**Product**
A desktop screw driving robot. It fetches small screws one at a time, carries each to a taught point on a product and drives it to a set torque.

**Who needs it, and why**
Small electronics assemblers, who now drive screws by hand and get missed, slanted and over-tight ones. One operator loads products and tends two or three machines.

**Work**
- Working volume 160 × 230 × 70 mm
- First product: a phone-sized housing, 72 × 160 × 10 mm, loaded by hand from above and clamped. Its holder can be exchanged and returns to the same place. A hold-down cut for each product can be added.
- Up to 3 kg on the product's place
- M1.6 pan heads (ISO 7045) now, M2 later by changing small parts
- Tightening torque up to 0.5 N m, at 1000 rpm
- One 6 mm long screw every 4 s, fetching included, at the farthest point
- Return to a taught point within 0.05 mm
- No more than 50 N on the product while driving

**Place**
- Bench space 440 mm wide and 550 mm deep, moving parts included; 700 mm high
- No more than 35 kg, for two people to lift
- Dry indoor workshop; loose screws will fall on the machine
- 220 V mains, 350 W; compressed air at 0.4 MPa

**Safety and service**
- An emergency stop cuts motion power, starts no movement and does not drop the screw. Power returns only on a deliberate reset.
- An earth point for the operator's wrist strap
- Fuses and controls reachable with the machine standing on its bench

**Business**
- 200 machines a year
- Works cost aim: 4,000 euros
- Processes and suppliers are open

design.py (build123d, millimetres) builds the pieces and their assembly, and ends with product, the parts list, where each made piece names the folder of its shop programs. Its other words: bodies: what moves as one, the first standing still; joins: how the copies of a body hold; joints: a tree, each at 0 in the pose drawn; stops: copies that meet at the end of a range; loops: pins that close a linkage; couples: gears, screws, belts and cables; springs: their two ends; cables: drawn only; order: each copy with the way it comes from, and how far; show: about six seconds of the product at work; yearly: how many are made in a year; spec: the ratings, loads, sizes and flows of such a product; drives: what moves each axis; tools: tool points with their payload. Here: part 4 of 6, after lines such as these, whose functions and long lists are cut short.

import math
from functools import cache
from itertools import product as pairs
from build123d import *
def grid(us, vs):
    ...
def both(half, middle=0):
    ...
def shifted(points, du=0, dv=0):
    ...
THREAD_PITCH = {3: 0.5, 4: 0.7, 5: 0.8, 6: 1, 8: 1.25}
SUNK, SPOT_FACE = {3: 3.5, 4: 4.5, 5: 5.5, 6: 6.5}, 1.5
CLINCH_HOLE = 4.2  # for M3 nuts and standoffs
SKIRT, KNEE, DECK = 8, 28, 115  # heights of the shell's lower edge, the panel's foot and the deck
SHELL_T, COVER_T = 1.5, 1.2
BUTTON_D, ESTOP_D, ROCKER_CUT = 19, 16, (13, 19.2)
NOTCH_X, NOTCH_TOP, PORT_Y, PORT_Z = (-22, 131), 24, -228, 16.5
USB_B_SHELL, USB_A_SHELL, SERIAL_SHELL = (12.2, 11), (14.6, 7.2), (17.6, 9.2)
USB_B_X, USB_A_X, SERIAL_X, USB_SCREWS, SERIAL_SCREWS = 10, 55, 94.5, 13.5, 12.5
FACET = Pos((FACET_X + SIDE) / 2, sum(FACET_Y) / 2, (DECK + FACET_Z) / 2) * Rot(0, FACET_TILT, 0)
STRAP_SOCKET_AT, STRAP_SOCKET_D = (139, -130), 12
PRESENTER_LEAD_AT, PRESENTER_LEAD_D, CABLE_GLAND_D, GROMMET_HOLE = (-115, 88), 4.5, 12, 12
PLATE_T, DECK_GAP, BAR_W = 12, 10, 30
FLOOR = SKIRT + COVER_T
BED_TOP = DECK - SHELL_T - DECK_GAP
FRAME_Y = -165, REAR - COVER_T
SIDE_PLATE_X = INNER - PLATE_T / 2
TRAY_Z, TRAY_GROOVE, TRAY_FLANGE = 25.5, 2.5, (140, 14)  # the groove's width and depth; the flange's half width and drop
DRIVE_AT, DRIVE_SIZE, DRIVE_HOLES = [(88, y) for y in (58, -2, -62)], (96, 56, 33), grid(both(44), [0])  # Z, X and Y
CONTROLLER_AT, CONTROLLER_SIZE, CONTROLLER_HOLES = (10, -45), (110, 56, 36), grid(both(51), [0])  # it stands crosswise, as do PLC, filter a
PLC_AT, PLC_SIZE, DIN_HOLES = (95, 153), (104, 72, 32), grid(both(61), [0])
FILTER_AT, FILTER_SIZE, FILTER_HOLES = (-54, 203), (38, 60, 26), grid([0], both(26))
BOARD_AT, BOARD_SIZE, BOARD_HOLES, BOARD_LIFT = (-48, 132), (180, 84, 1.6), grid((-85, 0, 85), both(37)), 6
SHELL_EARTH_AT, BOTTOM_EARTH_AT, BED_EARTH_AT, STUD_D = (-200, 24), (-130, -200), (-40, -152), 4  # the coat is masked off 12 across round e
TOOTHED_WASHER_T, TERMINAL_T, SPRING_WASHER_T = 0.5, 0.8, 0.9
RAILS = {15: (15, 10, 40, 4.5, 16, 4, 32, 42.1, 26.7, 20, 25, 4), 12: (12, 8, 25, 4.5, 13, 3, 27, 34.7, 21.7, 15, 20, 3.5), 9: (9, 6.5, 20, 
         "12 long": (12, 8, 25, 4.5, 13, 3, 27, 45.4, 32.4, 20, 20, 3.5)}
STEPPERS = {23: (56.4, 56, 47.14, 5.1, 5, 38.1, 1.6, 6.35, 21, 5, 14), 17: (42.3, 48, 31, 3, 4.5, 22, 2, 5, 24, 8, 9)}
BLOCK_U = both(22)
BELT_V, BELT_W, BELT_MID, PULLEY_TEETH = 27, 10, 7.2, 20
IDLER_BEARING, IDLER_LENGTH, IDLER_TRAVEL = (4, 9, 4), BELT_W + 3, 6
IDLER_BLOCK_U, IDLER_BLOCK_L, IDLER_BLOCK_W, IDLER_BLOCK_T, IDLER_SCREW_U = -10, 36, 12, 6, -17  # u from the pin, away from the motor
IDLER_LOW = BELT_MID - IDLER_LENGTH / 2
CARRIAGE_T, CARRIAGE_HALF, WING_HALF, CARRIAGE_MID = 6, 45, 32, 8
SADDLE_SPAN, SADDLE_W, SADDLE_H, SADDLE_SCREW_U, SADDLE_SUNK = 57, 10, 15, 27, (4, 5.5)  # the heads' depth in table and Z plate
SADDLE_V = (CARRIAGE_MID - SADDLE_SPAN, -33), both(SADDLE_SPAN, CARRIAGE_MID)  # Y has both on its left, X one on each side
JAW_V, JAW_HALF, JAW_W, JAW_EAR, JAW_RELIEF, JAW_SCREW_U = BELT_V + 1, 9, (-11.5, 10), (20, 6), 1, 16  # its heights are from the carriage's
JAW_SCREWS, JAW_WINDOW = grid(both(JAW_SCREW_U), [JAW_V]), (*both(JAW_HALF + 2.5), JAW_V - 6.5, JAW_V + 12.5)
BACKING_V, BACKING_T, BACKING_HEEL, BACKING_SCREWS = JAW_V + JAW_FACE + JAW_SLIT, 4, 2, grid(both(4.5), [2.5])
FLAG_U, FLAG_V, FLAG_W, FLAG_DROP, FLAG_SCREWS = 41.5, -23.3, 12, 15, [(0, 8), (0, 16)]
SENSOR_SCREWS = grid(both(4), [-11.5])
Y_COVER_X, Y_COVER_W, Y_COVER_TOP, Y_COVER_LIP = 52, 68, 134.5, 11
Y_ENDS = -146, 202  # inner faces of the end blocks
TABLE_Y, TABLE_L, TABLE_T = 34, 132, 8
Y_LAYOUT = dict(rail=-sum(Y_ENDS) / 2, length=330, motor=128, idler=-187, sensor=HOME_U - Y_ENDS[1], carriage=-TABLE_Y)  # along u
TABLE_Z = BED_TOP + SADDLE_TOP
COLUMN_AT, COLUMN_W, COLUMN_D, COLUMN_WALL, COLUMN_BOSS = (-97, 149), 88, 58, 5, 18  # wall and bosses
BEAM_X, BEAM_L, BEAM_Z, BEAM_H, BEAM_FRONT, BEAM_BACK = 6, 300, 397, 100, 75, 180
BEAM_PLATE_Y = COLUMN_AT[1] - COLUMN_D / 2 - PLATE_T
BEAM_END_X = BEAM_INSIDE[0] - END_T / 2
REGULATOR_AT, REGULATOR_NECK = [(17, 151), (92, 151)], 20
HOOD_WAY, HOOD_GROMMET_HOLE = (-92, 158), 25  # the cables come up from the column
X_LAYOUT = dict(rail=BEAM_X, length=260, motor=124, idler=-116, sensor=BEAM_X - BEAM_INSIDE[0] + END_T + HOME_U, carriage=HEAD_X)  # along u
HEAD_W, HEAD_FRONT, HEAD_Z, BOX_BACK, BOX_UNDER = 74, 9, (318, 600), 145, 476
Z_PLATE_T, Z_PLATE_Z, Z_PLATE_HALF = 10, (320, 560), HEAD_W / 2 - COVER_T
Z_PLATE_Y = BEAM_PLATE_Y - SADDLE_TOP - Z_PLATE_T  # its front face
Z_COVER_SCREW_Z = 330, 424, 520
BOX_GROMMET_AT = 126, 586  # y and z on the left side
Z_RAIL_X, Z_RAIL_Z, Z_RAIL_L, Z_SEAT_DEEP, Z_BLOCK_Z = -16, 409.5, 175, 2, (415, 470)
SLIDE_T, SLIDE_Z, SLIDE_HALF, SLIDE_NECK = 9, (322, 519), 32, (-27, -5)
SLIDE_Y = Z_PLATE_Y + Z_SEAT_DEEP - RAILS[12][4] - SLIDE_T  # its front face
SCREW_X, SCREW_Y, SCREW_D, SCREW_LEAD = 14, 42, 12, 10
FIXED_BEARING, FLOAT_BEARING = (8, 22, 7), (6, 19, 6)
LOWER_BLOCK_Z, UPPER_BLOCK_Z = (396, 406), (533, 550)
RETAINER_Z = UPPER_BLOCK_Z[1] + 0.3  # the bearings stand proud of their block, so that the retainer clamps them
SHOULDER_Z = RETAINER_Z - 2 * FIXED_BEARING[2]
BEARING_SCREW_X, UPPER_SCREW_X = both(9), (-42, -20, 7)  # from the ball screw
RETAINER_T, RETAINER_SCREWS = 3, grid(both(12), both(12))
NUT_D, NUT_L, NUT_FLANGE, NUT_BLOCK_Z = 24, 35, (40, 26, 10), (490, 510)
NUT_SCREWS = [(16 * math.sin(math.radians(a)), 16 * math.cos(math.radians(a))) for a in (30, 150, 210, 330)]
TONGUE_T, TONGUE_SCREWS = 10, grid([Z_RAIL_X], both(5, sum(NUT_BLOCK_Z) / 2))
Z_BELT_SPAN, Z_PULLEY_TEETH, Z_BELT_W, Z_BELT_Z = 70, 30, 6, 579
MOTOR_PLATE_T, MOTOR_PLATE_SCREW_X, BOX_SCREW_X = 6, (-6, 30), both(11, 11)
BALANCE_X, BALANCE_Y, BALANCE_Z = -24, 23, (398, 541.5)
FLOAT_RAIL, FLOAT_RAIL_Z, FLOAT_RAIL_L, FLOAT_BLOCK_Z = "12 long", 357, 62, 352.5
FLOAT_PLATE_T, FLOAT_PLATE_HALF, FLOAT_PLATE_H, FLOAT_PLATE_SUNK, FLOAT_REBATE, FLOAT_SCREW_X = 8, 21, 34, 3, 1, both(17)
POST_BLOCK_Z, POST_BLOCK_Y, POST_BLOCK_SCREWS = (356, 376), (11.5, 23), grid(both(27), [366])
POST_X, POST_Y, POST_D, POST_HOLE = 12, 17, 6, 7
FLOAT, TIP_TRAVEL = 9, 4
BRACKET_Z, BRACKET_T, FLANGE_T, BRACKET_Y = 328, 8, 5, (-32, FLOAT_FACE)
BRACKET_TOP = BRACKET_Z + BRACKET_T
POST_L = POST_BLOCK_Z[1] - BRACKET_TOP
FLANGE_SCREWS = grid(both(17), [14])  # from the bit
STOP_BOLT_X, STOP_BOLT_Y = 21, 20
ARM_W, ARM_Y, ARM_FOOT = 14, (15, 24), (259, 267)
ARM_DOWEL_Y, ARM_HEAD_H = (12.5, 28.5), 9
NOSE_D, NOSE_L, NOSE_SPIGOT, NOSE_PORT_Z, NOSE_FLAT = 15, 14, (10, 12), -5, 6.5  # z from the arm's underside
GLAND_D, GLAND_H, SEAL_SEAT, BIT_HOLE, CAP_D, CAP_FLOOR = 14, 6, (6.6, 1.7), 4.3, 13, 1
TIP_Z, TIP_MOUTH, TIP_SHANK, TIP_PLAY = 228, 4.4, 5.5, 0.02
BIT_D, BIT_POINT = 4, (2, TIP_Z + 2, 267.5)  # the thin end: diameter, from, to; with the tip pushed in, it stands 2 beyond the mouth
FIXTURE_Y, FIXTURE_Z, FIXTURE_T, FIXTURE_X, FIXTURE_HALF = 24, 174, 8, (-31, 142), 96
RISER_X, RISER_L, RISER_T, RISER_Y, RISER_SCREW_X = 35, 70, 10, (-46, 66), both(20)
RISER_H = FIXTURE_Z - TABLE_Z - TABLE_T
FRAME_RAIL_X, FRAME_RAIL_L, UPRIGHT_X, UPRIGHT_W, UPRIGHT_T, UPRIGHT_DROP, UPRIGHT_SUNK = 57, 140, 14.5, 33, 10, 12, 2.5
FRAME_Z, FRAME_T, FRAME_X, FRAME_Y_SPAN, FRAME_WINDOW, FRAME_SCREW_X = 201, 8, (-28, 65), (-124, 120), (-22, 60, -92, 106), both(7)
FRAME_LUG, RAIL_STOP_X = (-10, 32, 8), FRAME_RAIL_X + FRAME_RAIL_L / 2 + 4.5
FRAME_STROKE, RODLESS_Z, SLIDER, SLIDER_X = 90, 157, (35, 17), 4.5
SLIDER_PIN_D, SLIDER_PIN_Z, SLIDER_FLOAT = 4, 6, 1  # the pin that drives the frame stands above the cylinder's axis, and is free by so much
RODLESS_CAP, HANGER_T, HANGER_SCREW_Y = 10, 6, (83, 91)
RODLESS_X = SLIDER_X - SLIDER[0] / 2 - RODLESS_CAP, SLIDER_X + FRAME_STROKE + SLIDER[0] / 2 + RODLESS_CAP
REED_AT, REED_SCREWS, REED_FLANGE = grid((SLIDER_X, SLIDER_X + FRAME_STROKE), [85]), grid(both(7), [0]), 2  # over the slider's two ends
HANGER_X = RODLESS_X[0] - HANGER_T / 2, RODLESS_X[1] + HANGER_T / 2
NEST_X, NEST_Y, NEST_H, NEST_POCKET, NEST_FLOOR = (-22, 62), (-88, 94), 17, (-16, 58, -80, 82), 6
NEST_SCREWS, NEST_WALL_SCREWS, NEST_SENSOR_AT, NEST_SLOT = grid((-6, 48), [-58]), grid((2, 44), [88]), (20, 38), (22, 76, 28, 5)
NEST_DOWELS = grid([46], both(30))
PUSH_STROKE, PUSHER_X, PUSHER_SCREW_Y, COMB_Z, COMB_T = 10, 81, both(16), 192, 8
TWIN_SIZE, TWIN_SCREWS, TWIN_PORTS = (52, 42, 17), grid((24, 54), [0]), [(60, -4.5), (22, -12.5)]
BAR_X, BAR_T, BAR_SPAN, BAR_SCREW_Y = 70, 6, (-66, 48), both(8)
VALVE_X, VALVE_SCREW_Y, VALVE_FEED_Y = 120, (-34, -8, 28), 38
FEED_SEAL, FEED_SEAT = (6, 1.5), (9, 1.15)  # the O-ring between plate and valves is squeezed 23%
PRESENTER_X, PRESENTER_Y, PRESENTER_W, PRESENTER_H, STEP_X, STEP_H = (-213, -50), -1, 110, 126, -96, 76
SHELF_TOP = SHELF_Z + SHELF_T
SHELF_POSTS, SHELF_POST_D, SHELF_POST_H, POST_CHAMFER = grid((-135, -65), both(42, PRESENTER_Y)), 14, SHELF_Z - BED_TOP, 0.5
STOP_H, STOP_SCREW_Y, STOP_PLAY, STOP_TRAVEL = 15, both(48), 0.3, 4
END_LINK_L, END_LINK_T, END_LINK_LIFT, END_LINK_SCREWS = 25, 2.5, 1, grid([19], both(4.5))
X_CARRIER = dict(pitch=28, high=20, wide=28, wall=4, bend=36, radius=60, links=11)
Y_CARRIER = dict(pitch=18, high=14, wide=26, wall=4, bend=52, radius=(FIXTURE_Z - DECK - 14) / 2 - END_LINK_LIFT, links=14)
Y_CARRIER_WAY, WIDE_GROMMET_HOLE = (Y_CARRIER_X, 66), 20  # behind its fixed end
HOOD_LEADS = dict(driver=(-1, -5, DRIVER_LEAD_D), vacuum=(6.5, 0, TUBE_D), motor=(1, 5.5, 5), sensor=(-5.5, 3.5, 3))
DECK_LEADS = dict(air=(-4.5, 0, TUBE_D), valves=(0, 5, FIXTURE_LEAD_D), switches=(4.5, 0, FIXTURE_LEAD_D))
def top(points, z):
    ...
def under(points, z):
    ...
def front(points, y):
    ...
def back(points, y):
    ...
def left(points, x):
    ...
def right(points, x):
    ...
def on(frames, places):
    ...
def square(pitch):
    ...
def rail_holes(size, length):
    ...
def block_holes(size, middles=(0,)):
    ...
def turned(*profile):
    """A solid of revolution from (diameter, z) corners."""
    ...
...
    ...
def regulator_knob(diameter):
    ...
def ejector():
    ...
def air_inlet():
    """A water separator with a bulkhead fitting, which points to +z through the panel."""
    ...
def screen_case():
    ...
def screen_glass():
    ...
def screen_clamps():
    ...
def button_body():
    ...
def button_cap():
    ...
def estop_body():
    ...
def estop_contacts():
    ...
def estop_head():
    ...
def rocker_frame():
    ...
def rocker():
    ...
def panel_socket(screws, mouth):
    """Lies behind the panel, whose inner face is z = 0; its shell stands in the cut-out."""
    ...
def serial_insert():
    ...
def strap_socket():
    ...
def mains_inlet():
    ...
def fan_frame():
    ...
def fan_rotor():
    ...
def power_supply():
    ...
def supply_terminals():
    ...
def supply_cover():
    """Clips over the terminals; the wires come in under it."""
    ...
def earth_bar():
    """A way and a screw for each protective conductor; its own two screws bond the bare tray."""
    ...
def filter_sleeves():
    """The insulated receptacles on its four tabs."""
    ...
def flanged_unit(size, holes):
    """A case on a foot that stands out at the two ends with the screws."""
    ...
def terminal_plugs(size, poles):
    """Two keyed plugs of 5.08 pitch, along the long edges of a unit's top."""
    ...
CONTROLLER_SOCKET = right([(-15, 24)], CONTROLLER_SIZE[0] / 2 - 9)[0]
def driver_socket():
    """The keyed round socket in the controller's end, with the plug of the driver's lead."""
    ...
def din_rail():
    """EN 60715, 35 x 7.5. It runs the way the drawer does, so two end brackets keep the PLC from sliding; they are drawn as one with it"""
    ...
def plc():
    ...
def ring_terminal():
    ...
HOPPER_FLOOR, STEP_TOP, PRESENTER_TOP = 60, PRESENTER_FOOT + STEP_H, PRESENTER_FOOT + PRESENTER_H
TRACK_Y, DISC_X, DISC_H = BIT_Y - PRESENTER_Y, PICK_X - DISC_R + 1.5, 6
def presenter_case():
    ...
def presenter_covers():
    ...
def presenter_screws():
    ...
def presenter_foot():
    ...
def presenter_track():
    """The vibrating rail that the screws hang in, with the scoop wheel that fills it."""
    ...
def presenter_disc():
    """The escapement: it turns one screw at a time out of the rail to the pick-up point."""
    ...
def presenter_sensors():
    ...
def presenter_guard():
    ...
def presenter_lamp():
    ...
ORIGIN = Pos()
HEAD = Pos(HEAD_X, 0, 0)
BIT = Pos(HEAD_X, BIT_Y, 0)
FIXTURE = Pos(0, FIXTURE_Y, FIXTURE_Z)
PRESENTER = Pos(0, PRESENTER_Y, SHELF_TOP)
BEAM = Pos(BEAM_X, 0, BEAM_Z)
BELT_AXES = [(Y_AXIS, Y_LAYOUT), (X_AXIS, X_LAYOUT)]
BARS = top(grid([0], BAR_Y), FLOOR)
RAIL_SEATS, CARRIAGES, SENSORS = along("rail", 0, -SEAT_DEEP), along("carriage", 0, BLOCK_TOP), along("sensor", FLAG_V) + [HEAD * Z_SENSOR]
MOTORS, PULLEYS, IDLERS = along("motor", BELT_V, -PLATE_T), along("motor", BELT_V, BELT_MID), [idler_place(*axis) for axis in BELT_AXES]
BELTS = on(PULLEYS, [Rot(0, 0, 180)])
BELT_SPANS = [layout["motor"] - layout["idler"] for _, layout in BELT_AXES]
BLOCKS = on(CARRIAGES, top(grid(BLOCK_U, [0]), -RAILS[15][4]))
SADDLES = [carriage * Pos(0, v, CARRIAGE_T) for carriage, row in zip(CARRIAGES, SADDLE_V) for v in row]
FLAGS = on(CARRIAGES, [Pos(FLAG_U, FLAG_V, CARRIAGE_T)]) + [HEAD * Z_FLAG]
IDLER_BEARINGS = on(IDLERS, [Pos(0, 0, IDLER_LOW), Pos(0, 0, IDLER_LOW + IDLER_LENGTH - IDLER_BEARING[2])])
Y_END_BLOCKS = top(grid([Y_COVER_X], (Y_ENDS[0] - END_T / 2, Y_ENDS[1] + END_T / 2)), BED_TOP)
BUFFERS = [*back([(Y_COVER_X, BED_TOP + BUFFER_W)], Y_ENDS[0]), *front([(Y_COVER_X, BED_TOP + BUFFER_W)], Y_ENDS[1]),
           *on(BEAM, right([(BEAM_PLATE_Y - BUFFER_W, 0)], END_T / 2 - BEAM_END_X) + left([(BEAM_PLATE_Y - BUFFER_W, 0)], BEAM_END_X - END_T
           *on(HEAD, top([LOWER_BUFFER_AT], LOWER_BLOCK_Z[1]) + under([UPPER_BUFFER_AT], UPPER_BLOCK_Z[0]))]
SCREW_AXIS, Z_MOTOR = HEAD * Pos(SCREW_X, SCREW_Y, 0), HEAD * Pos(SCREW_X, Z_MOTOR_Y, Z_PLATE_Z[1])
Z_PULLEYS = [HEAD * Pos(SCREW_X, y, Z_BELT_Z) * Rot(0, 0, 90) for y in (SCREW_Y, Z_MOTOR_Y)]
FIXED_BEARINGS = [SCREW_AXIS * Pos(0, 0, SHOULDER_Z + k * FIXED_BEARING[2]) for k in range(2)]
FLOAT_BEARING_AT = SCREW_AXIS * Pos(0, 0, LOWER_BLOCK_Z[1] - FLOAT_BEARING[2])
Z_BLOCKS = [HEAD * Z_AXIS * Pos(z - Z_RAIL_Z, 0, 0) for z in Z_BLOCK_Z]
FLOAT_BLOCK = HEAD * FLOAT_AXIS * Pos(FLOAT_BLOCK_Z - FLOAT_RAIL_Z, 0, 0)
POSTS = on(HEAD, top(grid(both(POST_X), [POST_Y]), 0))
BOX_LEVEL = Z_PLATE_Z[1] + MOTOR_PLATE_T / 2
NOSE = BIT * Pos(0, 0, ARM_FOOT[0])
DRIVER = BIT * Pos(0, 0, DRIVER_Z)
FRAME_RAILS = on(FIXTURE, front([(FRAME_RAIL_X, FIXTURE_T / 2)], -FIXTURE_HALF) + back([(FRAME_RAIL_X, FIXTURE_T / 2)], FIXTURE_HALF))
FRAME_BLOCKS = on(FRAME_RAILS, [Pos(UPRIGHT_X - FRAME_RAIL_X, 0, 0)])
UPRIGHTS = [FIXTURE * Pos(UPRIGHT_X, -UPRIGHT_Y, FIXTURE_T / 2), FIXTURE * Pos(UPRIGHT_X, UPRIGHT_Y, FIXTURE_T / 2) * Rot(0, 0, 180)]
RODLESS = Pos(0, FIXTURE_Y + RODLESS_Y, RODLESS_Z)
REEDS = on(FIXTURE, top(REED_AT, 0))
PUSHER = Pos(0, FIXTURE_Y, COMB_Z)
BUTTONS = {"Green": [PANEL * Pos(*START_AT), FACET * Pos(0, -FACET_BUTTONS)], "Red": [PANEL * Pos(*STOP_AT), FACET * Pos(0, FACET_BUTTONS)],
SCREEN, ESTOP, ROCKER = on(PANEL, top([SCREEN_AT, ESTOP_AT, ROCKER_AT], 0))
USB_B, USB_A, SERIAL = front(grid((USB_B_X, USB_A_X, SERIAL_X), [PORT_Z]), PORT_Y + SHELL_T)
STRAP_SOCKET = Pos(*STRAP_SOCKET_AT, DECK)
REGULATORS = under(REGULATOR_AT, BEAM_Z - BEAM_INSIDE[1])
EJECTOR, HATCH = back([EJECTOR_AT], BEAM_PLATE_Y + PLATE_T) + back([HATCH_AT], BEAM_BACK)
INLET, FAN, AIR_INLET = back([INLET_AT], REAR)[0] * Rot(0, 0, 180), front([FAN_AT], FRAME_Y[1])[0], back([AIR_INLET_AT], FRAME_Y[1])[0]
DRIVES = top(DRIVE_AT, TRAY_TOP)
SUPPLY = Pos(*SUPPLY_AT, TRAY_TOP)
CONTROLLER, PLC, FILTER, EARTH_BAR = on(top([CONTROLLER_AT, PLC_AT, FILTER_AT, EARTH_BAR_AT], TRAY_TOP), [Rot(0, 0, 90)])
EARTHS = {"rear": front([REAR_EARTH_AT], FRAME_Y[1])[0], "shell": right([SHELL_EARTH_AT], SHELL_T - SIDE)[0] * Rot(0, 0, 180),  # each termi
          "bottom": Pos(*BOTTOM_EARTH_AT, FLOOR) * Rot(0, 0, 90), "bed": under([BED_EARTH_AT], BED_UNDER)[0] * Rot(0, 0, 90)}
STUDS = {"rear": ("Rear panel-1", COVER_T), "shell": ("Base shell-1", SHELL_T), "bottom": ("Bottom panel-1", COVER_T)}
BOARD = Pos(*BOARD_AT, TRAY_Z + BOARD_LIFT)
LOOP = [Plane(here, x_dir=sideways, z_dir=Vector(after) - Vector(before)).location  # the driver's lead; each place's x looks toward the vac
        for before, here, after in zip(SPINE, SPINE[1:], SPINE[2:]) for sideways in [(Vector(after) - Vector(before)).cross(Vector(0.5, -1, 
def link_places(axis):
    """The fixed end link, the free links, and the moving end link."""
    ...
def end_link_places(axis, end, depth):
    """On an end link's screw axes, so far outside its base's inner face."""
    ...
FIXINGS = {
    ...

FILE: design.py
    "shelf": ("Cap screw M5x25", "frame", top(SHELF_POSTS, SHELF_TOP - SUNK[5])),
    "stop washers": ("Washer M4", "frame", on(PRESENTER, top(STOP_SCREWS, STOP_H))),
    "presenter stops": ("Cap screw M4x20", "frame", on(PRESENTER, top(STOP_SCREWS, STOP_H + 0.8))),
    "Z rail": ("Cap screw M3x10", "head", on(HEAD * Z_AXIS, top(rail_holes(12, Z_RAIL_L), RAILS[12][1] - RAILS[12][3]))),
    "Z sensor": ("Button screw M3x6", "head", on(SENSORS[2], top(SENSOR_SCREWS, 2))),

    "lower block": ("Cap screw M4x12", "head", on(HEAD, back(shifted(grid(BEARING_SCREW_X, [sum(LOWER_BLOCK_Z) / 2]), SCREW_X), Z_PLATE_Y + Z_PLATE_T - SUNK[4]))),
    "upper block": ("Cap screw M4x12", "head", on(HEAD, back(shifted(grid(UPPER_SCREW_X, [sum(UPPER_BLOCK_Z) / 2]), SCREW_X), Z_PLATE_Y + Z_PLATE_T - SUNK[4]))),
    "retainer": ("Cap screw M3x8", "head", on(SCREW_AXIS, top(RETAINER_SCREWS, RETAINER_Z + RETAINER_T))),
    "Z motor": ("Cap screw M3x10", "head", on(Z_MOTOR, top(square(STEPPERS[17][2]), MOTOR_PLATE_T))),
    "motor plate": ("Cap screw M4x12", "head", on(HEAD, top(grid(MOTOR_PLATE_SCREW_X, [Z_PLATE_Y + Z_PLATE_T / 2]), Z_PLATE_Z[1] + MOTOR_PLATE_T))),
    "Z cover": ("Button screw M3x6", "head", on(HEAD, [place for side, x in ((left, -HEAD_W / 2), (right, HEAD_W / 2)) for place in side(grid([Z_PLATE_Y + Z_PLATE_T / 2], Z_COVER_SCREW_Z), x)])),
    "Z rear cover": ("Button screw M3x8", "head", on(HEAD, back(grid(BOX_SCREW_X, [BOX_LEVEL]), BOX_BACK + SHELL_T))),
    "screw pulley": ("Set screw M3x5", "z screw", on(Z_PULLEYS[0], pulley_screw_at(Z_BELT_W, SCREW_END_D))),
    "Z pulley": ("Set screw M3x5", "z motor", on(Z_PULLEYS[1], pulley_screw_at(Z_BELT_W, SCREW_END_D))),
    "slide": ("Cap screw M3x12", "slide", on(Z_BLOCKS, top(block_holes(12), RAILS[12][4] + SLIDE_T))),
    "ball nut": ("Cap screw M4x16", "slide", on(SCREW_AXIS, top(NUT_SCREWS, NUT_BLOCK_Z[1] + NUT_FLANGE[2]))),
    "nut block": ("Cap screw M4x16", "slide", on(HEAD, front(TONGUE_SCREWS, SLIDE_Y - TONGUE_T))),
    "Z flag": ("Button screw M3x6", "slide", on(FLAGS[2], top(FLAG_SCREWS, COVER_T))),
    "lower anchor": ("Spring anchor", "slide", on(HEAD, front([(BALANCE_X, BALANCE_Z[0])], SLIDE_Y))),
    "upper anchor": ("Spring anchor", "head", on(HEAD, front([(BALANCE_X, BALANCE_Z[1])], SLIDE_Y))),
    "float rail": ("Cap screw M3x10", "slide", on(HEAD * FLOAT_AXIS, top(rail_holes(FLOAT_RAIL, FLOAT_RAIL_L), RAILS[FLOAT_RAIL][1] - RAILS[FLOAT_RAIL][3]))),
    "post block": ("Cap screw M4x35", "slide", on(HEAD, front(POST_BLOCK_SCREWS, POST_BLOCK_Y[0] + SUNK[4]))),
    "float carriage": ("Cap screw M3x8", "float", on(FLOAT_BLOCK, top(block_holes(FLOAT_RAIL), RAILS[FLOAT_RAIL][4] + FLOAT_PLATE_T - FLOAT_PLATE_SUNK))),
    "driver bracket": ("Cap screw M4x16", "float", on(HEAD, under(grid(FLOAT_SCREW_X, [FLOAT_PLATE_AT.position.Y]), BRACKET_Z))),
    "posts": ("Guide post", "float", on(POSTS, [Pos(0, 0, POST_BLOCK_Z[1])])),
    "left stop bolt": ("Cap screw M4x55", "float", on(HEAD, under([(-STOP_BOLT_X, STOP_BOLT_Y)], POST_BLOCK_Z[0] - FLOAT - 55))),
    "right stop bolt": ("Cap screw M4x40", "float", on(HEAD, under([(STOP_BOLT_X, STOP_BOLT_Y)], POST_BLOCK_Z[0] - FLOAT - 40))),
    "stop bolt nuts": ("Nut M4", "float", on(HEAD, top(grid(both(STOP_BOLT_X), [STOP_BOLT_Y]), BRACKET_TOP))),
    "arm dowels": ("Dowel 4x12", "float", on(HEAD, under(grid([0], ARM_DOWEL_Y), BRACKET_Z + 6.5))),
    "nose arm": ("Cap screw M4x16", "float", on(HEAD, top([(0, sum(ARM_Y) / 2)], BRACKET_TOP))),
    "flange": ("Cap screw M3x12", "float", on(DRIVER, top(FLANGE_SCREWS, 0))),
    "risers": ("Cap screw M4x40", "table", on(FIXTURE, top(shifted(grid(RISER_SCREW_X, RISER_Y), RISER_X), FIXTURE_T - SUNK[4]))),
    "twin cylinder": ("Cap screw M4x12", "table", on(FIXTURE, top(TWIN_SCREWS, FIXTURE_T - SUNK[4]))),
    "hangers": ("Cap screw M3x10", "table", on(FIXTURE, top(grid(HANGER_X, HANGER_SCREW_Y), FIXTURE_T - SUNK[3]))),
    "rodless nuts": ("Nut M10x1", "table", on(RODLESS, left([(0, 0)], RODLESS_X[0] - HANGER_T) + right([(0, 0)], RODLESS_X[1] + HANGER_T))),
    "valves": ("Cap screw M3x10", "table", on(FIXTURE, top(grid([VALVE_X], VALVE_SCREW_Y), FIXTURE_T - SUNK[3]))),
    "nest dowels": ("Dowel 4x12", "table", on(FIXTURE, top(NEST_DOWELS, 0.5))),
    "nest": ("Cap screw M3x8", "table", on(FIXTURE, top(NEST_SCREWS, FIXTURE_T + NEST_FLOOR - SUNK[3]))),
    "nest wall": ("Cap screw M3x20", "table", on(FIXTURE, top(NEST_WALL_SCREWS, FIXTURE_T + NEST_H - SUNK[3]))),
    "reed switches": ("Button screw M3x6", "table", on(REEDS, under(REED_SCREWS, -REED_FLANGE))),
    "rail stop nut": ("Nut M4", "table", on(FIXTURE, front([(RAIL_STOP_X, FIXTURE_T / 2)], -FIXTURE_HALF))),
    "rail stop": ("Cap screw M4x12", "table", on(FIXTURE, front([(RAIL_STOP_X, FIXTURE_T / 2)], -FIXTURE_HALF - 3.2))),
    "frame rails": ("Cap screw M3x8", "table", on(FRAME_RAILS, top(rail_holes(9, FRAME_RAIL_L), RAILS[9][1] - RAILS[9][3]))),
    "uprights": ("Cap screw M3x10", "hold-down", on(UPRIGHTS, front(block_holes(9), UPRIGHT_SUNK - UPRIGHT_T))),
    "slider": ("Slider pin", "hold-down", on(RODLESS, back([(SLIDER_X, SLIDER_PIN_Z)], SLIDER[1] / 2 + SLIDER_PIN[1]))),
    "top frame": ("Button screw M3x12", "hold-down", top(shifted(FRAME_SCREWS, 0, FIXTURE_Y), FRAME_Z + FRAME_T)),
    "pusher": ("Cap screw M3x30", "pusher", on(PUSHER, top(grid([PUSHER_X], PUSHER_SCREW_Y), COMB_T - SUNK[3]))),
    "push bar": ("Cap screw M3x8", "pusher", on(PUSHER, left(grid(BAR_SCREW_Y, [COMB_T / 2]), BAR_X - BAR_T + SUNK[3]))),
    "deck nuts": ("Clinch nut M3", "frame", end_link_places("Y", 0, END_LINK_T + SHELL_T)),
    "hood nuts": ("Clinch nut M3", "frame", end_link_places("X", 0, END_LINK_T + COVER_T)),
    "bracket nuts": ("Clinch nut M3", "head", end_link_places("X", -1, END_LINK_T + SHELL_T)),
}
for k, (axis, body) in enumerate((("Y", "table"), ("X", "head"))):
    FIXINGS |= {
        f"{axis} rail": ("Cap screw M3x12", "frame", on(RAIL_SEATS[k], top(rail_holes(15, BELT_AXES[k][1]["length"]), RAILS[15][1] - RAILS[15][3]))),
        f"{axis} motor": ("Cap screw M4x12", "frame", on(MOTORS[k], under(square(STEPPERS[23][2]), -STEPPERS[23][9]))),
        f"{axis} pulley": ("Set screw M3x5", f"{axis.lower()} motor", on(PULLEYS[k], pulley_screw_at(BELT_W, STEPPERS[23][7]))),
        f"{axis} idler washer": ("Washer M5", "frame", on(IDLERS[k], top([(IDLER_SCREW_U, 0)], 0))),
        f"{axis} idler": ("Cap screw M5x12", "frame", on(IDLERS[k], top([(IDLER_SCREW_U, 0)], 1))),
        f"{axis} sensor": ("Button screw M3x6", "frame", on(SENSORS[k], top(SENSOR_SCREWS, 2))),
        f"{axis} carriage": ("Cap screw M3x8", body, on(CARRIAGES[k], top(block_holes(15, BLOCK_U), CARRIAGE_T - SPOT_FACE))),
        f"{axis} jaws": ("Cap screw M3x12", body, on(CARRIAGES[k], top(JAW_SCREWS, CARRIAGE_T))),
        f"{axis} backing": ("Button screw M3x12", body, on(CARRIAGES[k], back(BACKING_SCREWS, BACKING_V + BACKING_T))),
        f"{axis} flag": ("Button screw M3x6", body, on(FLAGS[k], top(FLAG_SCREWS, COVER_T))),
        f"{axis} saddle dowels": ("Dowel 4x24", body, on(CARRIAGES[k], top(grid([0], SADDLE_V[k]), CARRIAGE_T - 4.5))),
        f"{axis} saddles": ("Cap screw M4x25", body, on(CARRIAGES[k], top(grid(both(SADDLE_SCREW_U), SADDLE_V[k]), CARRIAGE_T + SADDLE_H + (TABLE_T, Z_PLATE_T)[k] - SADDLE_SUNK[k]))),
        f"{axis} fixed link": ("Button screw M3x6", "frame", end_link_places(axis, 0, 0)),
        f"{axis} moving link": (f"Button screw M3x{(8, 6)[k]}", body, end_link_places(axis, -1, 0)),
    }


def fixed_at(name):
    return [place for part, _, places in FIXINGS.values() if part == name for place in places]


def fixings(purpose):
    """The names of the copies that serve this purpose."""
    name, before = FIXINGS[purpose][0], 0
    for other, (part, _, places) in FIXINGS.items():
        if other == purpose:
            return [f"{name}-{before + k + 1}" for k in range(len(places))]
        before += len(places) * (part == name)


def repeated(places, piece):
    return [place * piece for place in places]


if __name__ == "__main__":
    assembly = Compound(children=[
        make_base_shell(),  # Base shell-1
        FACET * make_button_facet(),  # Button facet-1
        Pos(0, PORT_Y, PORT_Z) * make_port_panel(),  # Port panel-1
        Pos(0, FRAME_Y[1], 0) * make_rear_panel(),  # Rear panel-1
        Pos(0, 0, SKIRT) * make_bottom_panel(),  # Bottom panel-1
        Pos(0, 0, TRAY_Z) * make_tray(),  # Tray-1
        *repeated(top(grid(both(SIDE_PLATE_X), [0]), FLOOR), make_side_plate()),  # Side plate
        *repeated(BARS, make_cross_bar()),  # Cross bar
        Pos(0, 0, BED_TOP) * make_bed_plate(),  # Bed plate-1
        Pos(*COLUMN_AT, BED_TOP) * make_column(),  # Column-1
        CARRIAGES[0] * make_y_carriage(),  # Y carriage-1
        CARRIAGES[1] * make_x_carriage(),  # X carriage-1
        *repeated(SADDLES, make_saddle_block()),  # Saddle block
        *repeated(on(CARRIAGES, [Pos(0, JAW_V, 0)]), make_belt_jaw()),  # Belt jaw
        *repeated(on(CARRIAGES, [Pos(0, BACKING_V, 0)]), make_belt_backing()),  # Belt backing
        *repeated(IDLERS, make_idler_block()),  # Idler block
        *repeated(IDLERS, make_idler_pin()),  # Idler pin
        *repeated(FLAGS, make_home_flag()),  # Home flag
        *repeated(Y_END_BLOCKS, make_y_end_block()),  # Y end block
        Pos(Y_COVER_X, sum(Y_ENDS) / 2, Y_COVER_TOP) * make_y_cover(),  # Y cover-1
        Pos(Y_COVER_X, TABLE_Y, TABLE_Z) * make_table(),  # Table-1
        BEAM * Pos(0, BEAM_PLATE_Y, 0) * make_beam_plate(),  # Beam plate-1
        *repeated(on(BEAM, top(grid(both(BEAM_END_X), [BEAM_PLATE_Y]), 0)), make_beam_end_block()),  # Beam end block
        BEAM * Pos(0, BEAM_FRONT, 0) * make_beam_cover(),  # Beam cover-1
        BEAM * Pos(0, BEAM_BACK, 0) * make_beam_hood(),  # Beam hood-1
        HATCH * make_hood_hatch(),  # Hood hatch-1
        HEAD * Z_PLATE_AT * make_z_plate(),  # Z plate-1
        SCREW_AXIS * Pos(0, 0, UPPER_BLOCK_Z[0]) * make_upper_bearing_block(),  # Upper bearing block-1
        SCREW_AXIS * Pos(0, 0, RETAINER_Z) * make_bearing_retainer(),  # Bearing retainer-1
        SCREW_AXIS * Pos(0, 0, LOWER_BLOCK_Z[0]) * make_lower_bearing_block(),  # Lower bearing block-1
        Z_MOTOR * make_z_motor_plate(),  # Z motor plate-1
        HEAD * SLIDE_AT * make_z_slide(),  # Z slide-1
        SCREW_AXIS * Pos(0, 0, NUT_BLOCK_Z[0]) * make_nut_block(),  # Nut block-1
        HEAD * Pos(0, POST_Y, POST_BLOCK_Z[0]) * make_post_block(),  # Post block-1
        HEAD * FLOAT_PLATE_AT * make_float_carriage(),  # Float carriage-1
        HEAD * Pos(0, HEAD_FRONT, HEAD_Z[0]) * make_z_cover(),  # Z cover-1
        HEAD * Pos(0, BOX_BACK - COVER_T, BOX_LEVEL) * make_z_rear_cover(),  # Z rear cover-1
        HEAD * Pos(0, BOX_BACK, BOX_LEVEL) * make_carrier_bracket(),  # Carrier bracket-1
        BIT * Pos(0, 0, BRACKET_Z) * make_driver_bracket(),  # Driver bracket-1
        BIT * Pos(0, 0, BRACKET_TOP) * make_driver_flange(),  # Driver flange-1
        NOSE * make_nose_arm(),  # Nose arm-1
        NOSE * make_nose_body(),  # Nose body-1
        BIT * Pos(0, 0, ARM_FOOT[1]) * make_nose_gland(),  # Nose gland-1
        NOSE * Pos(0, 0, NOSE_THREAD_L - NOSE_L) * Rot(180, 0, 0) * make_nose_cap(),  # Nose cap-1
        BIT * Pos(0, 0, TIP_Z) * make_nose_tip(),  # Nose tip-1
        BIT * Pos(0, 0, TIP_Z + TIP_COLLAR[1]) * make_tip_spring(),  # Tip spring-1
        *repeated(on(POSTS, [Pos(0, 0, BRACKET_TOP)]), make_float_spring()),  # Float spring
        HEAD * Pos(BALANCE_X, BALANCE_Y, BALANCE_Z[0] + ANCHOR_D / 2) * make_balance_spring(),  # Balance spring-1
        *repeated(on(FIXTURE, top(grid([RISER_X], RISER_Y), -RISER_H)), make_riser()),  # Riser
        FIXTURE * make_fixture_plate(),  # Fixture plate-1
        FIXTURE * Pos(0, 0, FIXTURE_T) * make_nest(),  # Nest-1
        UPRIGHTS[0] * make_front_upright(),  # Front upright-1
        UPRIGHTS[1] * make_rear_upright(),  # Rear upright-1
        Pos(0, FIXTURE_Y, FRAME_Z) * make_top_frame(),  # Top frame-1
        *repeated(on(RODLESS, top(grid(HANGER_X, [0]), 0)), make_cylinder_hanger()),  # Cylinder hanger
        FIXTURE * Pos(PUSHER_X, 0, -1) * make_pusher_post(),  # Pusher post-1
        PUSHER * Pos(PUSHER_X, 0, 0) * make_pusher_plate(),  # Pusher plate-1
        PUSHER * Pos(BAR_X, 0, 0) * make_push_bar(),  # Push bar-1
        SHELF_AT * make_shelf(),  # Shelf-1
        *repeated(top(SHELF_POSTS, BED_TOP), make_shelf_post()),  # Shelf post
        PRESENTER * Pos(PRESENTER_X[0], STOP_PLAY, 0) * make_left_stop(),  # Left stop-1
        PRESENTER * Pos(PRESENTER_X[1], -STOP_PLAY, 0) * Rot(0, 0, 180) * make_right_stop(),  # Right stop-1
        BOARD * make_stop_board(),  # Stop board-1
        RAIL_SEATS[0] * rail(15, Y_LAYOUT["length"]),  # Y rail-1
        *repeated(BLOCKS[:2], guide_block(15)),  # Y guide block
        *repeated(BLOCKS[:2], end_seals(15)),  # Y end seals
        RAIL_SEATS[1] * rail(15, X_LAYOUT["length"]),  # X rail-1
        *repeated(BLOCKS[2:], guide_block(15)),  # X guide block
        *repeated(BLOCKS[2:], end_seals(15)),  # X end seals
        HEAD * Z_AXIS * rail(12, Z_RAIL_L),  # Z rail-1
        *repeated(Z_BLOCKS, guide_block(12)),  # Z guide block
        *repeated(Z_BLOCKS, end_seals(12)),  # Z end seals
        HEAD * FLOAT_AXIS * rail(FLOAT_RAIL, FLOAT_RAIL_L),  # Float rail-1
        FLOAT_BLOCK * guide_block(FLOAT_RAIL),  # Float guide block-1
        FLOAT_BLOCK * end_seals(FLOAT_RAIL),  # Float end seals-1
        *repeated(FRAME_RAILS, rail(9, FRAME_RAIL_L)),  # Frame rail
        *repeated(FRAME_BLOCKS, guide_block(9)),  # Frame guide block
        *repeated(FRAME_BLOCKS, end_seals(9)),  # Frame end seals
        *repeated([MOTORS[0] * Rot(0, 0, 90), MOTORS[1]], stepper_caps(23)),  # Axis motor caps
        *repeated(MOTORS, stepper_stator(23)),  # Axis motor stator
        *repeated(MOTORS, stepper_shaft(23)),  # Axis motor shaft
        Z_MOTOR * stepper_caps(17),  # Z motor caps-1
        Z_MOTOR * stepper_stator(17),  # Z motor stator-1
        Z_MOTOR * Rot(0, 0, 90) * stepper_shaft(17),  # Z motor shaft-1
        *repeated(PULLEYS, pulley(PULLEY_TEETH, BELT_W, STEPPERS[23][7])),  # Drive pulley
        *repeated(on(IDLERS, [Pos(0, 0, BELT_MID)]), idler_wheel()),  # Idler wheel
        *repeated(IDLER_BEARINGS, inner_ring(*IDLER_BEARING)),  # Idler bearing inner ring
        *repeated(IDLER_BEARINGS, outer_ring(*IDLER_BEARING)),  # Idler bearing outer ring
        *repeated(IDLERS, ring(IDLER_BEARING[0] + 0.1, 5.5, IDLER_LOW + IDLER_BEARING[2], IDLER_LOW + IDLER_LENGTH - IDLER_BEARING[2])),  # Idler spacer
        *repeated(on(IDLERS, [Pos(0, 0, IDLER_GROOVE[1])]), e_clip()),  # E-clip
        BELTS[0] * belt(PULLEY_TEETH, BELT_SPANS[0], BELT_W),  # Y belt-1
        BELTS[1] * belt(PULLEY_TEETH, BELT_SPANS[1], BELT_W),  # X belt-1
        Z_PULLEYS[0] * belt(Z_PULLEY_TEETH, Z_BELT_SPAN, Z_BELT_W),  # Z belt-1
        *repeated(Z_PULLEYS, pulley(Z_PULLEY_TEETH, Z_BELT_W, SCREW_END_D)),  # Z pulley
        SCREW_AXIS * Pos(0, 0, SHOULDER_Z) * Rot(0, 0, 90) * ball_screw(),  # Ball screw-1
        SCREW_AXIS * Pos(0, 0, NUT_BLOCK_Z[1]) * ball_nut(),  # Ball nut-1
        *repeated(FIXED_BEARINGS, inner_ring(*FIXED_BEARING)),  # Fixed bearing inner ring
        *repeated(FIXED_BEARINGS, outer_ring(*FIXED_BEARING)),  # Fixed bearing outer ring
        FLOAT_BEARING_AT * inner_ring(*FLOAT_BEARING),  # Floating bearing inner ring-1
        FLOAT_BEARING_AT * outer_ring(*FLOAT_BEARING),  # Floating bearing outer ring-1
        *repeated([SCREW_AXIS * Pos(0, 0, RETAINER_Z + z) for z in (0, SCREW_THREAD_L / 2)], nut(FIXED_BEARING[0], 13, SCREW_THREAD_L / 2)),  # Bearing lock nut
        *repeated(BUFFERS, buffer()),  # Buffer
        *repeated(SENSORS, home_sensor()),  # Home sensor
        link_places("X")[0] * carrier_link(**X_CARRIER | {"pitch": END_LINK_L}, base="eye"),  # X carrier fixed end-1
        *repeated(link_places("X")[1:-1], carrier_link(**X_CARRIER)),  # X carrier link
        link_places("X")[-1] * carrier_link(**X_CARRIER | {"pitch": END_LINK_L}, base="pin"),  # X carrier moving end-1
        link_places("Y")[0] * carrier_link(**Y_CARRIER | {"pitch": END_LINK_L}, base="eye"),  # Y carrier fixed end-1
        *repeated(link_places("Y")[1:-1], carrier_link(**Y_CARRIER)),  # Y carrier link
        link_places("Y")[-1] * carrier_link(**Y_CARRIER | {"pitch": END_LINK_L}, base="pin"),  # Y carrier moving end-1
        DRIVER * driver_case(),  # Driver case-1
        DRIVER * driver_switch(),  # Driver switch-1
        DRIVER * front([DRIVER_LAMP_AT], -DRIVER_HEAD_D / 2)[0] * driver_lamp(),  # Driver lamp-1
        DRIVER * driver_nose(),  # Driver neck-1
        DRIVER * driver_nut(),  # Driver nut-1
        DRIVER * driver_chuck(),  # Driver chuck-1
        DRIVER * driver_bit(),  # Driver bit-1
        DRIVER * driver_lever(),  # Driver lever-1
        DRIVER * driver_plug_ring(),  # Driver plug ring-1
        DRIVER * driver_plug(),  # Driver plug-1
        DRIVER * lever_strap(),  # Lever strap-1
        LOOP[1] * noise_filter(),  # Noise filter-1
        *repeated(LOOP[:1] + LOOP[2:], cable_tie()),  # Cable tie
        NOSE * Pos(0, 0, NOSE_SPIGOT[1] - SEAL_SEAT[1] + 0.75) * o_ring(BIT_D, 1.5),  # Bit seal-1
        FIXTURE * Pos(VALVE_X, VALVE_FEED_Y, FEED_SEAT[1] / 2) * o_ring(*FEED_SEAL),  # Feed seal-1

        NOSE * right([(0, NOSE_PORT_Z)], NOSE_FLAT)[0] * nose_fitting(),  # Nose fitting-1
        NOSE * right([(0, NOSE_PORT_Z)], NOSE_FLAT)[0] * fitting_collar(),  # Nose fitting collar-1
        RODLESS * right([(0, 0)], RODLESS_X[0])[0] * rodless_cylinder(),  # Rodless cylinder-1
        RODLESS * Pos(SLIDER_X, 0, 0) * rodless_slider(),  # Rodless slider-1
        *repeated(REEDS, reed_switch()),  # Reed switch
        FIXTURE * twin_cylinder(),  # Twin-rod cylinder-1
        FIXTURE * twin_rods(),  # Twin rods-1
        FIXTURE * pusher_switch(),  # Pusher switch-1
        FIXTURE * valve_block(),  # Valve block-1
        FIXTURE * throttles(),  # Throttles-1
        FIXTURE * Pos(VALVE_X, VALVE_FEED_Y, FIXTURE_T) * Rot(0, 0, 180) * air_elbow(),  # Air elbow-1
        FIXTURE * Pos(*NEST_SENSOR_AT, FIXTURE_T + NEST_FLOOR - 0.2) * presence_sensor(),  # Presence sensor-1
        FIXTURE * Pos(*NEST_SENSOR_AT, -2.5) * nut(6, 10, 2.5),  # Presence sensor nut-1
        REGULATORS[0] * regulator(),  # Vacuum regulator-1
        REGULATORS[0] * regulator_knob(15.5),  # Vacuum regulator knob-1
        REGULATORS[0] * ring(REGULATOR_NECK, 24, COVER_T, 4.5),  # Vacuum regulator nut-1
        REGULATORS[1] * regulator(),  # Clamp regulator-1
        REGULATORS[1] * regulator_knob(18),  # Clamp regulator knob-1
        REGULATORS[1] * ring(REGULATOR_NECK, 24, COVER_T, 4.5),  # Clamp regulator nut-1
        EJECTOR * ejector(),  # Ejector-1
        AIR_INLET * air_inlet(),  # Air inlet-1
        AIR_INLET * Pos(0, 0, COVER_T) * nut(14, 17, 4),  # Air inlet nut-1
        SCREEN * screen_case(),  # Screen case-1
        SCREEN * screen_glass(),  # Screen glass-1
        SCREEN * screen_clamps(),  # Screen clamps-1
        *repeated(BUTTONS["Green"], button_body()),  # Green button
        *repeated(BUTTONS["Green"], button_cap()),  # Green button cap
        *repeated(on(BUTTONS["Green"], [Pos(0, 0, -SHELL_T - 3)]), nut(BUTTON_D, 22, 3)),  # Green button nut
        *repeated(BUTTONS["Red"], button_body()),  # Red button
        *repeated(BUTTONS["Red"], button_cap()),  # Red button cap
        *repeated(on(BUTTONS["Red"], [Pos(0, 0, -SHELL_T - 3)]), nut(BUTTON_D, 22, 3)),  # Red button nut
        *repeated(BUTTONS["Yellow"], button_body()),  # Yellow button
        *repeated(BUTTONS["Yellow"], button_cap()),  # Yellow button cap
        *repeated(on(BUTTONS["Yellow"], [Pos(0, 0, -SHELL_T - 3)]), nut(BUTTON_D, 22, 3)),  # Yellow button nut
        ESTOP * estop_body(),  # Emergency stop body-1
        ESTOP * estop_contacts(),  # Emergency stop contacts-1
        ESTOP * estop_head(),  # Emergency stop head-1
        ESTOP * ring(ESTOP_D, 20, -SHELL_T - 4, -SHELL_T),  # Emergency stop nut-1
        ROCKER * rocker_frame(),  # Mains switch-1
        ROCKER * rocker(),  # Mains switch rocker-1
        USB_B * panel_socket(USB_SCREWS, USB_B_SHELL),  # USB-B socket-1
        USB_A * panel_socket(USB_SCREWS, USB_A_SHELL),  # USB-A socket-1
        SERIAL * panel_socket(SERIAL_SCREWS, SERIAL_SHELL),  # Serial socket-1
        SERIAL * serial_insert(),  # Serial socket insert-1
        STRAP_SOCKET * strap_socket(),  # Wrist strap socket-1
        STRAP_SOCKET * Pos(0, 0, -SHELL_T - 2.5) * nut(STRAP_SOCKET_D, 15, 2.5),  # Wrist strap socket nut-1
        Pos(*PRESENTER_LEAD_AT, DECK) * cable_gland(),  # Cable gland-1
        Pos(*PRESENTER_LEAD_AT, DECK - SHELL_T - 5) * nut(CABLE_GLAND_D, 18, 5),  # Cable gland nut-1
        Pos(*HOOD_WAY, BEAM_Z + BEAM_H / 2) * grommet(HOOD_GROMMET_HOLE, COVER_T, HOOD_LEADS.values()),  # Hood grommet-1
        Pos(*Y_CARRIER_WAY, DECK) * grommet(WIDE_GROMMET_HOLE, SHELL_T, DECK_LEADS.values()),  # Carrier grommet-1
        HEAD * left([BOX_GROMMET_AT], -HEAD_W / 2)[0] * grommet(GROMMET_HOLE, COVER_T),  # Head grommet-1
        INLET * mains_inlet(),  # Mains inlet-1
        FAN * fan_frame(),  # Fan frame-1
        FAN * fan_rotor(),  # Fan rotor-1
        SUPPLY * power_supply(),  # Power supply-1
        SUPPLY * supply_terminals(),  # Power supply terminals-1
        SUPPLY * supply_cover(),  # Power supply cover-1
        EARTH_BAR * earth_bar(),  # Earth bar-1
        *repeated(DRIVES, flanged_unit(DRIVE_SIZE, DRIVE_HOLES)),  # Stepper drive
        *repeated(DRIVES, terminal_plugs(DRIVE_SIZE, 6)),  # Stepper drive plugs
        CONTROLLER * flanged_unit(CONTROLLER_SIZE, CONTROLLER_HOLES),  # Driver controller-1
        CONTROLLER * terminal_plugs(CONTROLLER_SIZE, 8),  # Driver controller plugs-1
        CONTROLLER * CONTROLLER_SOCKET * driver_socket(),  # Driver controller socket-1
        FILTER * flanged_unit(FILTER_SIZE, FILTER_HOLES),  # Mains filter-1
        FILTER * filter_sleeves(),  # Mains filter sleeves-1
        PLC * din_rail(),  # DIN rail-1
        PLC * plc(),  # PLC-1
        PLC * terminal_plugs(PLC_SIZE, 18),  # PLC plugs-1
        *repeated(on(BOARD, top(BOARD_HOLES, -BOARD_LIFT)), ring(3, CLINCH_HOLE, 0, BOARD_LIFT)),  # Board standoff
        *repeated([EARTHS[name] * Pos(0, 0, -sheet) for name, (_, sheet) in STUDS.items()], turned((0, 0), (STUD_D, 0), (STUD_D, 11.5), (3.1, 12), (0, 12))),  # Earth stud
        *repeated(on(list(EARTHS.values()), [Pos(0, 0, TOOTHED_WASHER_T) * Rot(0, 0, -90)]), ring_terminal()),  # Earth terminal
        PRESENTER * presenter_foot(),  # Presenter foot-1
        PRESENTER * presenter_case(),  # Presenter case-1
        PRESENTER * presenter_covers(),  # Presenter covers-1
        PRESENTER * presenter_screws(),  # Presenter cover screws-1
        PRESENTER * presenter_track(),  # Presenter track-1
        PRESENTER * Pos(DISC_X, TRACK_Y, STEP_TOP) * presenter_disc(),  # Presenter escapement-1
        PRESENTER * presenter_sensors(),  # Presenter sensors-1
        PRESENTER * presenter_guard(),  # Presenter guard-1
        PRESENTER * Pos(-73, -47, STEP_TOP) * presenter_lamp(),  # Presenter lamp-1
        *repeated(fixed_at("Button screw M3x6"), button_screw(3, 6)),  # Button screw M3x6
        *repeated(fixed_at("Button screw M3x8"), button_screw(3, 8)),  # Button screw M3x8
        *repeated(fixed_at("Button screw M3x12"), button_screw(3, 12)),  # Button screw M3x12
        *repeated(fixed_at("Button screw M4x5"), button_screw(4, 5)),  # Button screw M4x5
        *repeated(fixed_at("Button screw M4x6"), button_screw(4, 6)),  # Button screw M4x6
        *repeated(fixed_at("Button screw M4x8"), button_screw(4, 8)),  # Button screw M4x8
        *repeated(fixed_at("Button screw M4x20"), button_screw(4, 20)),  # Button screw M4x20
        *repeated(fixed_at("Cap screw M3x8"), cap_screw(3, 8)),  # Cap screw M3x8
        *repeated(fixed_at("Cap screw M3x10"), cap_screw(3, 10)),  # Cap screw M3x10
        *repeated(fixed_at("Cap screw M3x12"), cap_screw(3, 12)),  # Cap screw M3x12
        *repeated(fixed_at("Cap screw M3x20"), cap_screw(3, 20)),  # Cap screw M3x20
        *repeated(fixed_at("Cap screw M3x30"), cap_screw(3, 30)),  # Cap screw M3x30
        *repeated(fixed_at("Cap screw M4x12"), cap_screw(4, 12)),  # Cap screw M4x12
        *repeated(fixed_at("Cap screw M4x16"), cap_screw(4, 16)),  # Cap screw M4x16
        *repeated(fixed_at("Cap screw M4x20"), cap_screw(4, 20)),  # Cap screw M4x20
        *repeated(fixed_at("Cap screw M4x25"), cap_screw(4, 25)),  # Cap screw M4x25
        *repeated(fixed_at("Cap screw M4x30"), cap_screw(4, 30)),  # Cap screw M4x30
        *repeated(fixed_at("Cap screw M4x35"), cap_screw(4, 35)),  # Cap screw M4x35
        *repeated(fixed_at("Cap screw M4x40"), cap_screw(4, 40)),  # Cap screw M4x40
        *repeated(fixed_at("Cap screw M4x55"), cap_screw(4, 55)),  # Cap screw M4x55
        *repeated(fixed_at("Cap screw M5x12"), cap_screw(5, 12)),  # Cap screw M5x12
        *repeated(fixed_at("Cap screw M5x16"), cap_screw(5, 16)),  # Cap screw M5x16
        *repeated(fixed_at("Cap screw M5x25"), cap_screw(5, 25)),  # Cap screw M5x25
        *repeated(fixed_at("Cap screw M6x16"), cap_screw(6, 16)),  # Cap screw M6x16
        *repeated(fixed_at("Cap screw M6x25"), cap_screw(6, 25)),  # Cap screw M6x25
        *repeated(fixed_at("Cap screw M8x30"), cap_screw(8, 30)),  # Cap screw M8x30
        *repeated(fixed_at("Clinch nut M3"), clinch_nut()),  # Clinch nut M3
        *repeated(fixed_at("Deck standoff"), deck_standoff()),  # Deck standoff
        *repeated(fixed_at("Dowel 4x12"), dowel(12)),  # Dowel 4x12
        *repeated(fixed_at("Dowel 4x16"), dowel(16)),  # Dowel 4x16
        *repeated(fixed_at("Dowel 4x24"), dowel(24)),  # Dowel 4x24
        *repeated(fixed_at("Foot"), rubber_foot()),  # Foot
        *repeated(fixed_at("Guide post"), shoulder_screw(*GUIDE_POST)),  # Guide post
        *repeated(fixed_at("Nut M4"), nut(4, 7, 3.2)),  # Nut M4
        *repeated(fixed_at("Nut M10x1"), nut(10, 16, 5)),  # Nut M10x1
        *repeated(fixed_at("Set screw M3x5"), set_screw(3, 5)),  # Set screw M3x5
        *repeated(fixed_at("Slider pin"), shoulder_screw(*SLIDER_PIN)),  # Slider pin
        *repeated(fixed_at("Spring anchor"), spring_anchor()),  # Spring anchor
        *repeated(fixed_at("Spring washer"), ring(4.1, 7.6, 0, SPRING_WASHER_T)),  # Spring washer
        *repeated(fixed_at("Toothed washer"), ring(4.3, 8, 0, TOOTHED_WASHER_T)),  # Toothed washer
        *repeated(fixed_at("Washer M4"), ring(4.3, 9, 0, 0.8)),  # Washer M4
        *repeated(fixed_at("Washer M5"), ring(5.3, 10, 0, 1)),  # Washer M5
    ])


# ======== The product
def copies(name, *numbers):
    return [f"{name}-{k}" for k in numbers or [1]]


def first(*names):
    return [f"{name}-1" for name in names]


def position(place):
    return [round(value, 3) for value in place.position]


def way(place, axis=(0, 0, 1)):
    return [round(value, 4) + 0 for value in (place * Pos(*axis)).position - place.position]


def made(material, finish, *names):
    return {name: {"folder": name.lower().replace(" ", "_"), "material": material, "finish": finish} for name in names}


def unit(bought, parts):
    """The parts of one bought unit: material, finish, grams, and threads if it has any."""
    return {name: {"bought": bought, "material": material, "finish": finish, "grams": grams} | ({"threads": threads[0]} if threads else {}) for name, (material, finish, grams, *threads) in parts.items()}


def threads(places, size, length, pitch=None, male=False):
    return [{"male": male, "d": size, "pitch": pitch or THREAD_PITCH[size], "from": position(place), "to": position(place * Pos(0, 0, -length))} for place in places]


def at_height(z):
    return [Pos(0, 0, z)]


def guide(name, size, length, kind, rating, grams_a_mm, block_grams):
    return unit(f"profile rail and carriage miniature {RAILS[size][0]}, {kind}, {length} long, {rating} kN", {
        f"{name} rail": ("bearing steel", "ground steel", round(grams_a_mm * length)), f"{name} end seals": ("rubber", "#d8232f plastic", 1),
        f"{name} guide block": ("bearing steel", "ground steel", block_grams, threads(top(block_holes(size), RAILS[size][4]), 3, RAILS[size][11]))})


def button(colour, shade, contacts):
    return unit(f"panel push button 19 mm, momentary, {contacts}, {colour.lower()} cap, 24 V 3 A", {
        f"{colour} button": ("stainless steel 304", STEEL, 22, threads([ORIGIN], BUTTON_D, 16, 1, True)), f"{colour} button cap": ("PC", f"{shade} plastic", 1),
        f"{colour} button nut": ("nickel brass", "nickel", 3.5, threads(at_height(3), BUTTON_D, 3, 1))})


def air_regulator(name, colour, finish):
    return unit(f"miniature air regulator with push-in ports and through supply, 0.7 MPa, panel mounted, {colour} knob", {
        name: ("aluminium", "aluminium", 55, threads(at_height(5), REGULATOR_NECK, 5, 1, True)), f"{name} knob": ("pom", finish, 5),
        f"{name} nut": ("pom", WHITE, 0.7, threads(at_height(4.5), REGULATOR_NECK, 3.3, 1))})


def bearing(name, bought):
    return {f"{name} {side} ring": {"bought": bought} for side in ("inner", "outer")}


ALUMINIUM, SHEET, WHITE, BLACK, STEEL = "aluminium 6061-T6", "steel DC01", "#eef1f0 paint", "black plastic", "stainless steel"
STANDARDS = {"Cap screw": "ISO4762", "Button screw": "ISO7380", "Set screw": "ISO4026", "Nut": "ISO4032", "Washer": "ISO7089", "Dowel": "ISO2338", "Clinch nut": "CLINCH"}
PIECES = {
    **made(SHEET, WHITE, "Base shell", "Button facet", "Port panel", "Rear panel", "Bottom panel", "Y cover", "Beam cover", "Beam hood", "Hood hatch", "Z cover", "Z rear cover", "Carrier bracket"),
    **made("galvanised steel DX51D", "zinc steel", "Tray", "Home flag"),
    **made("aluminium 6063-T6", WHITE, "Column"),
    **made(ALUMINIUM, "aluminium", "Side plate", "Cross bar", "Bed plate", "Y carriage", "X carriage", "Saddle block", "Belt jaw", "Belt backing", "Y end block", "Table", "Beam plate", "Beam end block", "Z plate",
           "Upper bearing block", "Bearing retainer", "Lower bearing block", "Z motor plate", "Z slide", "Nut block", "Post block", "Float carriage", "Driver bracket", "Driver flange", "Nose arm", "Riser", "Fixture plate",
           "Front upright", "Rear upright", "Top frame", "Cylinder hanger", "Pusher post", "Pusher plate", "Push bar", "Shelf", "Shelf post"),
    **made("acetal (POM)", BLACK, "Nest", "Left stop", "Right stop"),
    **made("aluminium 7075-T6", "aluminium", "Idler block"),
    **made("alloy steel 42CrMo4", "blackened steel", "Idler pin"),
    **made("stainless steel 303", STEEL, "Nose body", "Nose cap"),
    **made("stainless steel 420", STEEL, "Nose tip"),
    **made("brass C360", "brass", "Nose gland"),
    **made("spring steel", "steel", "Float spring", "Tip spring", "Balance spring"),
    **made("FR4", "green plastic", "Stop board"),
    **{name: {"bought": f"{STANDARDS[kind]} {size}", "finish": STEEL} for name, _, _ in FIXINGS.values() for kind, _, size in [name.rpartition(" ")] if kind in STANDARDS},
    "Nut M10x1": {"bought": "ISO4035 M10x1"}, "Bearing lock nut": {"bought": "ISO4035 M8x1"}, "E-clip": {"bought": "DIN6799 3.2"}, "Bit seal": {"bought": "ORING 4x1.5"},
    "Feed seal": {"bought": "ORING 6x1.5"}, "Board standoff": {"bought": "STANDOFF M3x6"}, "Earth stud": {"bought": "STUD M4x12"},
    **bearing("Idler bearing", "BEARING 684"), **bearing("Floating bearing", "BEARING 626"),
    **unit("angular contact ball bearing 708, 8 x 22 x 7", {"Fixed bearing inner ring": ("bearing steel", "steel", 3), "Fixed bearing outer ring": ("bearing steel", "steel", 9)}),
    **guide("Y", 15, Y_LAYOUT["length"], "standard", 4.61, 1.06, 59), **guide("X", 15, X_LAYOUT["length"], "standard", 4.61, 1.06, 59),
    **guide("Z", 12, Z_RAIL_L, "standard", 2.84, 0.65, 34), **guide("Frame", 9, FRAME_RAIL_L, "long", 2.55, 0.38, 26),
    **guide("Float", FLOAT_RAIL, FLOAT_RAIL_L, "long, light preload", 3.72, 0.65, 54),
    **unit("NEMA 23 stepper motor with plug, 56 x 56, D shaft 6.35, 1.2 N m, 2.8 A", {
        "Axis motor caps": ("die-cast aluminium", "aluminium", 110), "Axis motor stator": ("laminated steel", "black paint", 580), "Axis motor shaft": ("stainless steel 303", "ground steel", 6)}),
    **unit("NEMA 17 stepper motor with plug, 42 x 82, D shaft 5, 0.55 N m, 2 A, with 24 V 5 W brake that holds 0.4 N m without current", {
        "Z motor caps": ("die-cast aluminium", "aluminium", 253, threads(top(square(STEPPERS[17][2]), 0), 3, STEPPERS[17][4])),
        "Z motor stator": ("laminated steel", "black paint", 313), "Z motor shaft": ("stainless steel 303", "ground steel", 4)}),
    **unit("timing pulley GT2, 20 teeth, 10 mm belt, bore 6.35", {"Drive pulley": ("aluminium 6061", "aluminium", 6, threads(pulley_screw_at(BELT_W, STEPPERS[23][7]), 3, 4.5))}),
    **unit("timing pulley GT2, 30 teeth, 6 mm belt, bore 5", {"Z pulley": ("aluminium 6061", "aluminium", 10, threads(pulley_screw_at(Z_BELT_W, SCREW_END_D), 3, 4.5))}),
    **unit("spacer sleeve 4.1 x 5.5 x 5", {"Idler spacer": ("steel", "steel", 0.4)}),
    **unit("toothed idler pulley GT2, 20 teeth, 10 mm belt, for two 684 bearings", {"Idler wheel": ("aluminium 6061", "aluminium", 2)}),
    **{f"{axis} belt": {"bought": f"timing belt round-tooth 2 mm, {wide} wide, endless, {length} long", "material": "rubber", "finish": "black rubber", "grams": round(length * wide / 750, 1), "flexible": True}
       for axis, wide, length in (("Y", BELT_W, 2 * (BELT_SPANS[0] + PULLEY_TEETH)), ("X", BELT_W, 2 * (BELT_SPANS[1] + PULLEY_TEETH)), ("Z", Z_BELT_W, 2 * (Z_BELT_SPAN + Z_PULLEY_TEETH)))},
    **unit("ball screw and nut 12 x 10, thread 128 long, 3.9 kN", {
        "Ball screw": ("bearing steel", "bright steel", 125, threads(at_height(2 * FIXED_BEARING[2] + SCREW_THREAD_L), FIXED_BEARING[0], SCREW_THREAD_L + 1, 1, True)), "Ball nut": ("bearing steel", "grey steel", 120)}),
    **unit("shoulder screw 6 x 40, M5, ISO 7379, 12.9", {"Guide post": ("steel 12.9", "steel", 12.5, threads(at_height(-POST_L), *GUIDE_POST[3:], male=True))}),
    **unit("shoulder screw 4 x 12, M3, 12.9", {"Slider pin": ("steel 12.9", "steel", 2.4, threads(at_height(-SLIDER_PIN[1]), *SLIDER_PIN[3:], male=True))}),
    **unit("spring anchor post M3, 3 x 30", {"Spring anchor": ("steel", "steel", 2.8, threads([ORIGIN], 3, 4.5, male=True))}),
    **unit("polyurethane buffer 8 x 10 with stud M3", {"Buffer": ("TPU", "black rubber", 0.9, threads([ORIGIN], 3, 5.5, male=True))}),
    **unit("brass hexagon standoff M4, 10 high, with 8 mm stud", {"Deck standoff": ("brass", "brass", 3.7, threads([ORIGIN], 4, 8, male=True) + threads(at_height(DECK_GAP), 4, 7))}),
    **unit("rubber foot with stud 25 x 8, M6 x 10, 28 kg", {"Foot": ("rubber", "black rubber", 9, threads(at_height(10), 6, 10, male=True))}),
    **unit("slotted optical sensor 24 V, 5 mm slot, NPN", {"Home sensor": ("PBT", BLACK, 1.5)}),
    **unit("cable carrier chain 15 x 20, R38, pitch 28, with end links", {f"X carrier {part}": ("PA6", BLACK, 6) for part in ("fixed end", "link", "moving end")}),
    **unit("cable carrier chain 10 x 18, R18, pitch 18, with end links", {f"Y carrier {part}": ("PA6", BLACK, 3) for part in ("fixed end", "link", "moving end")}),
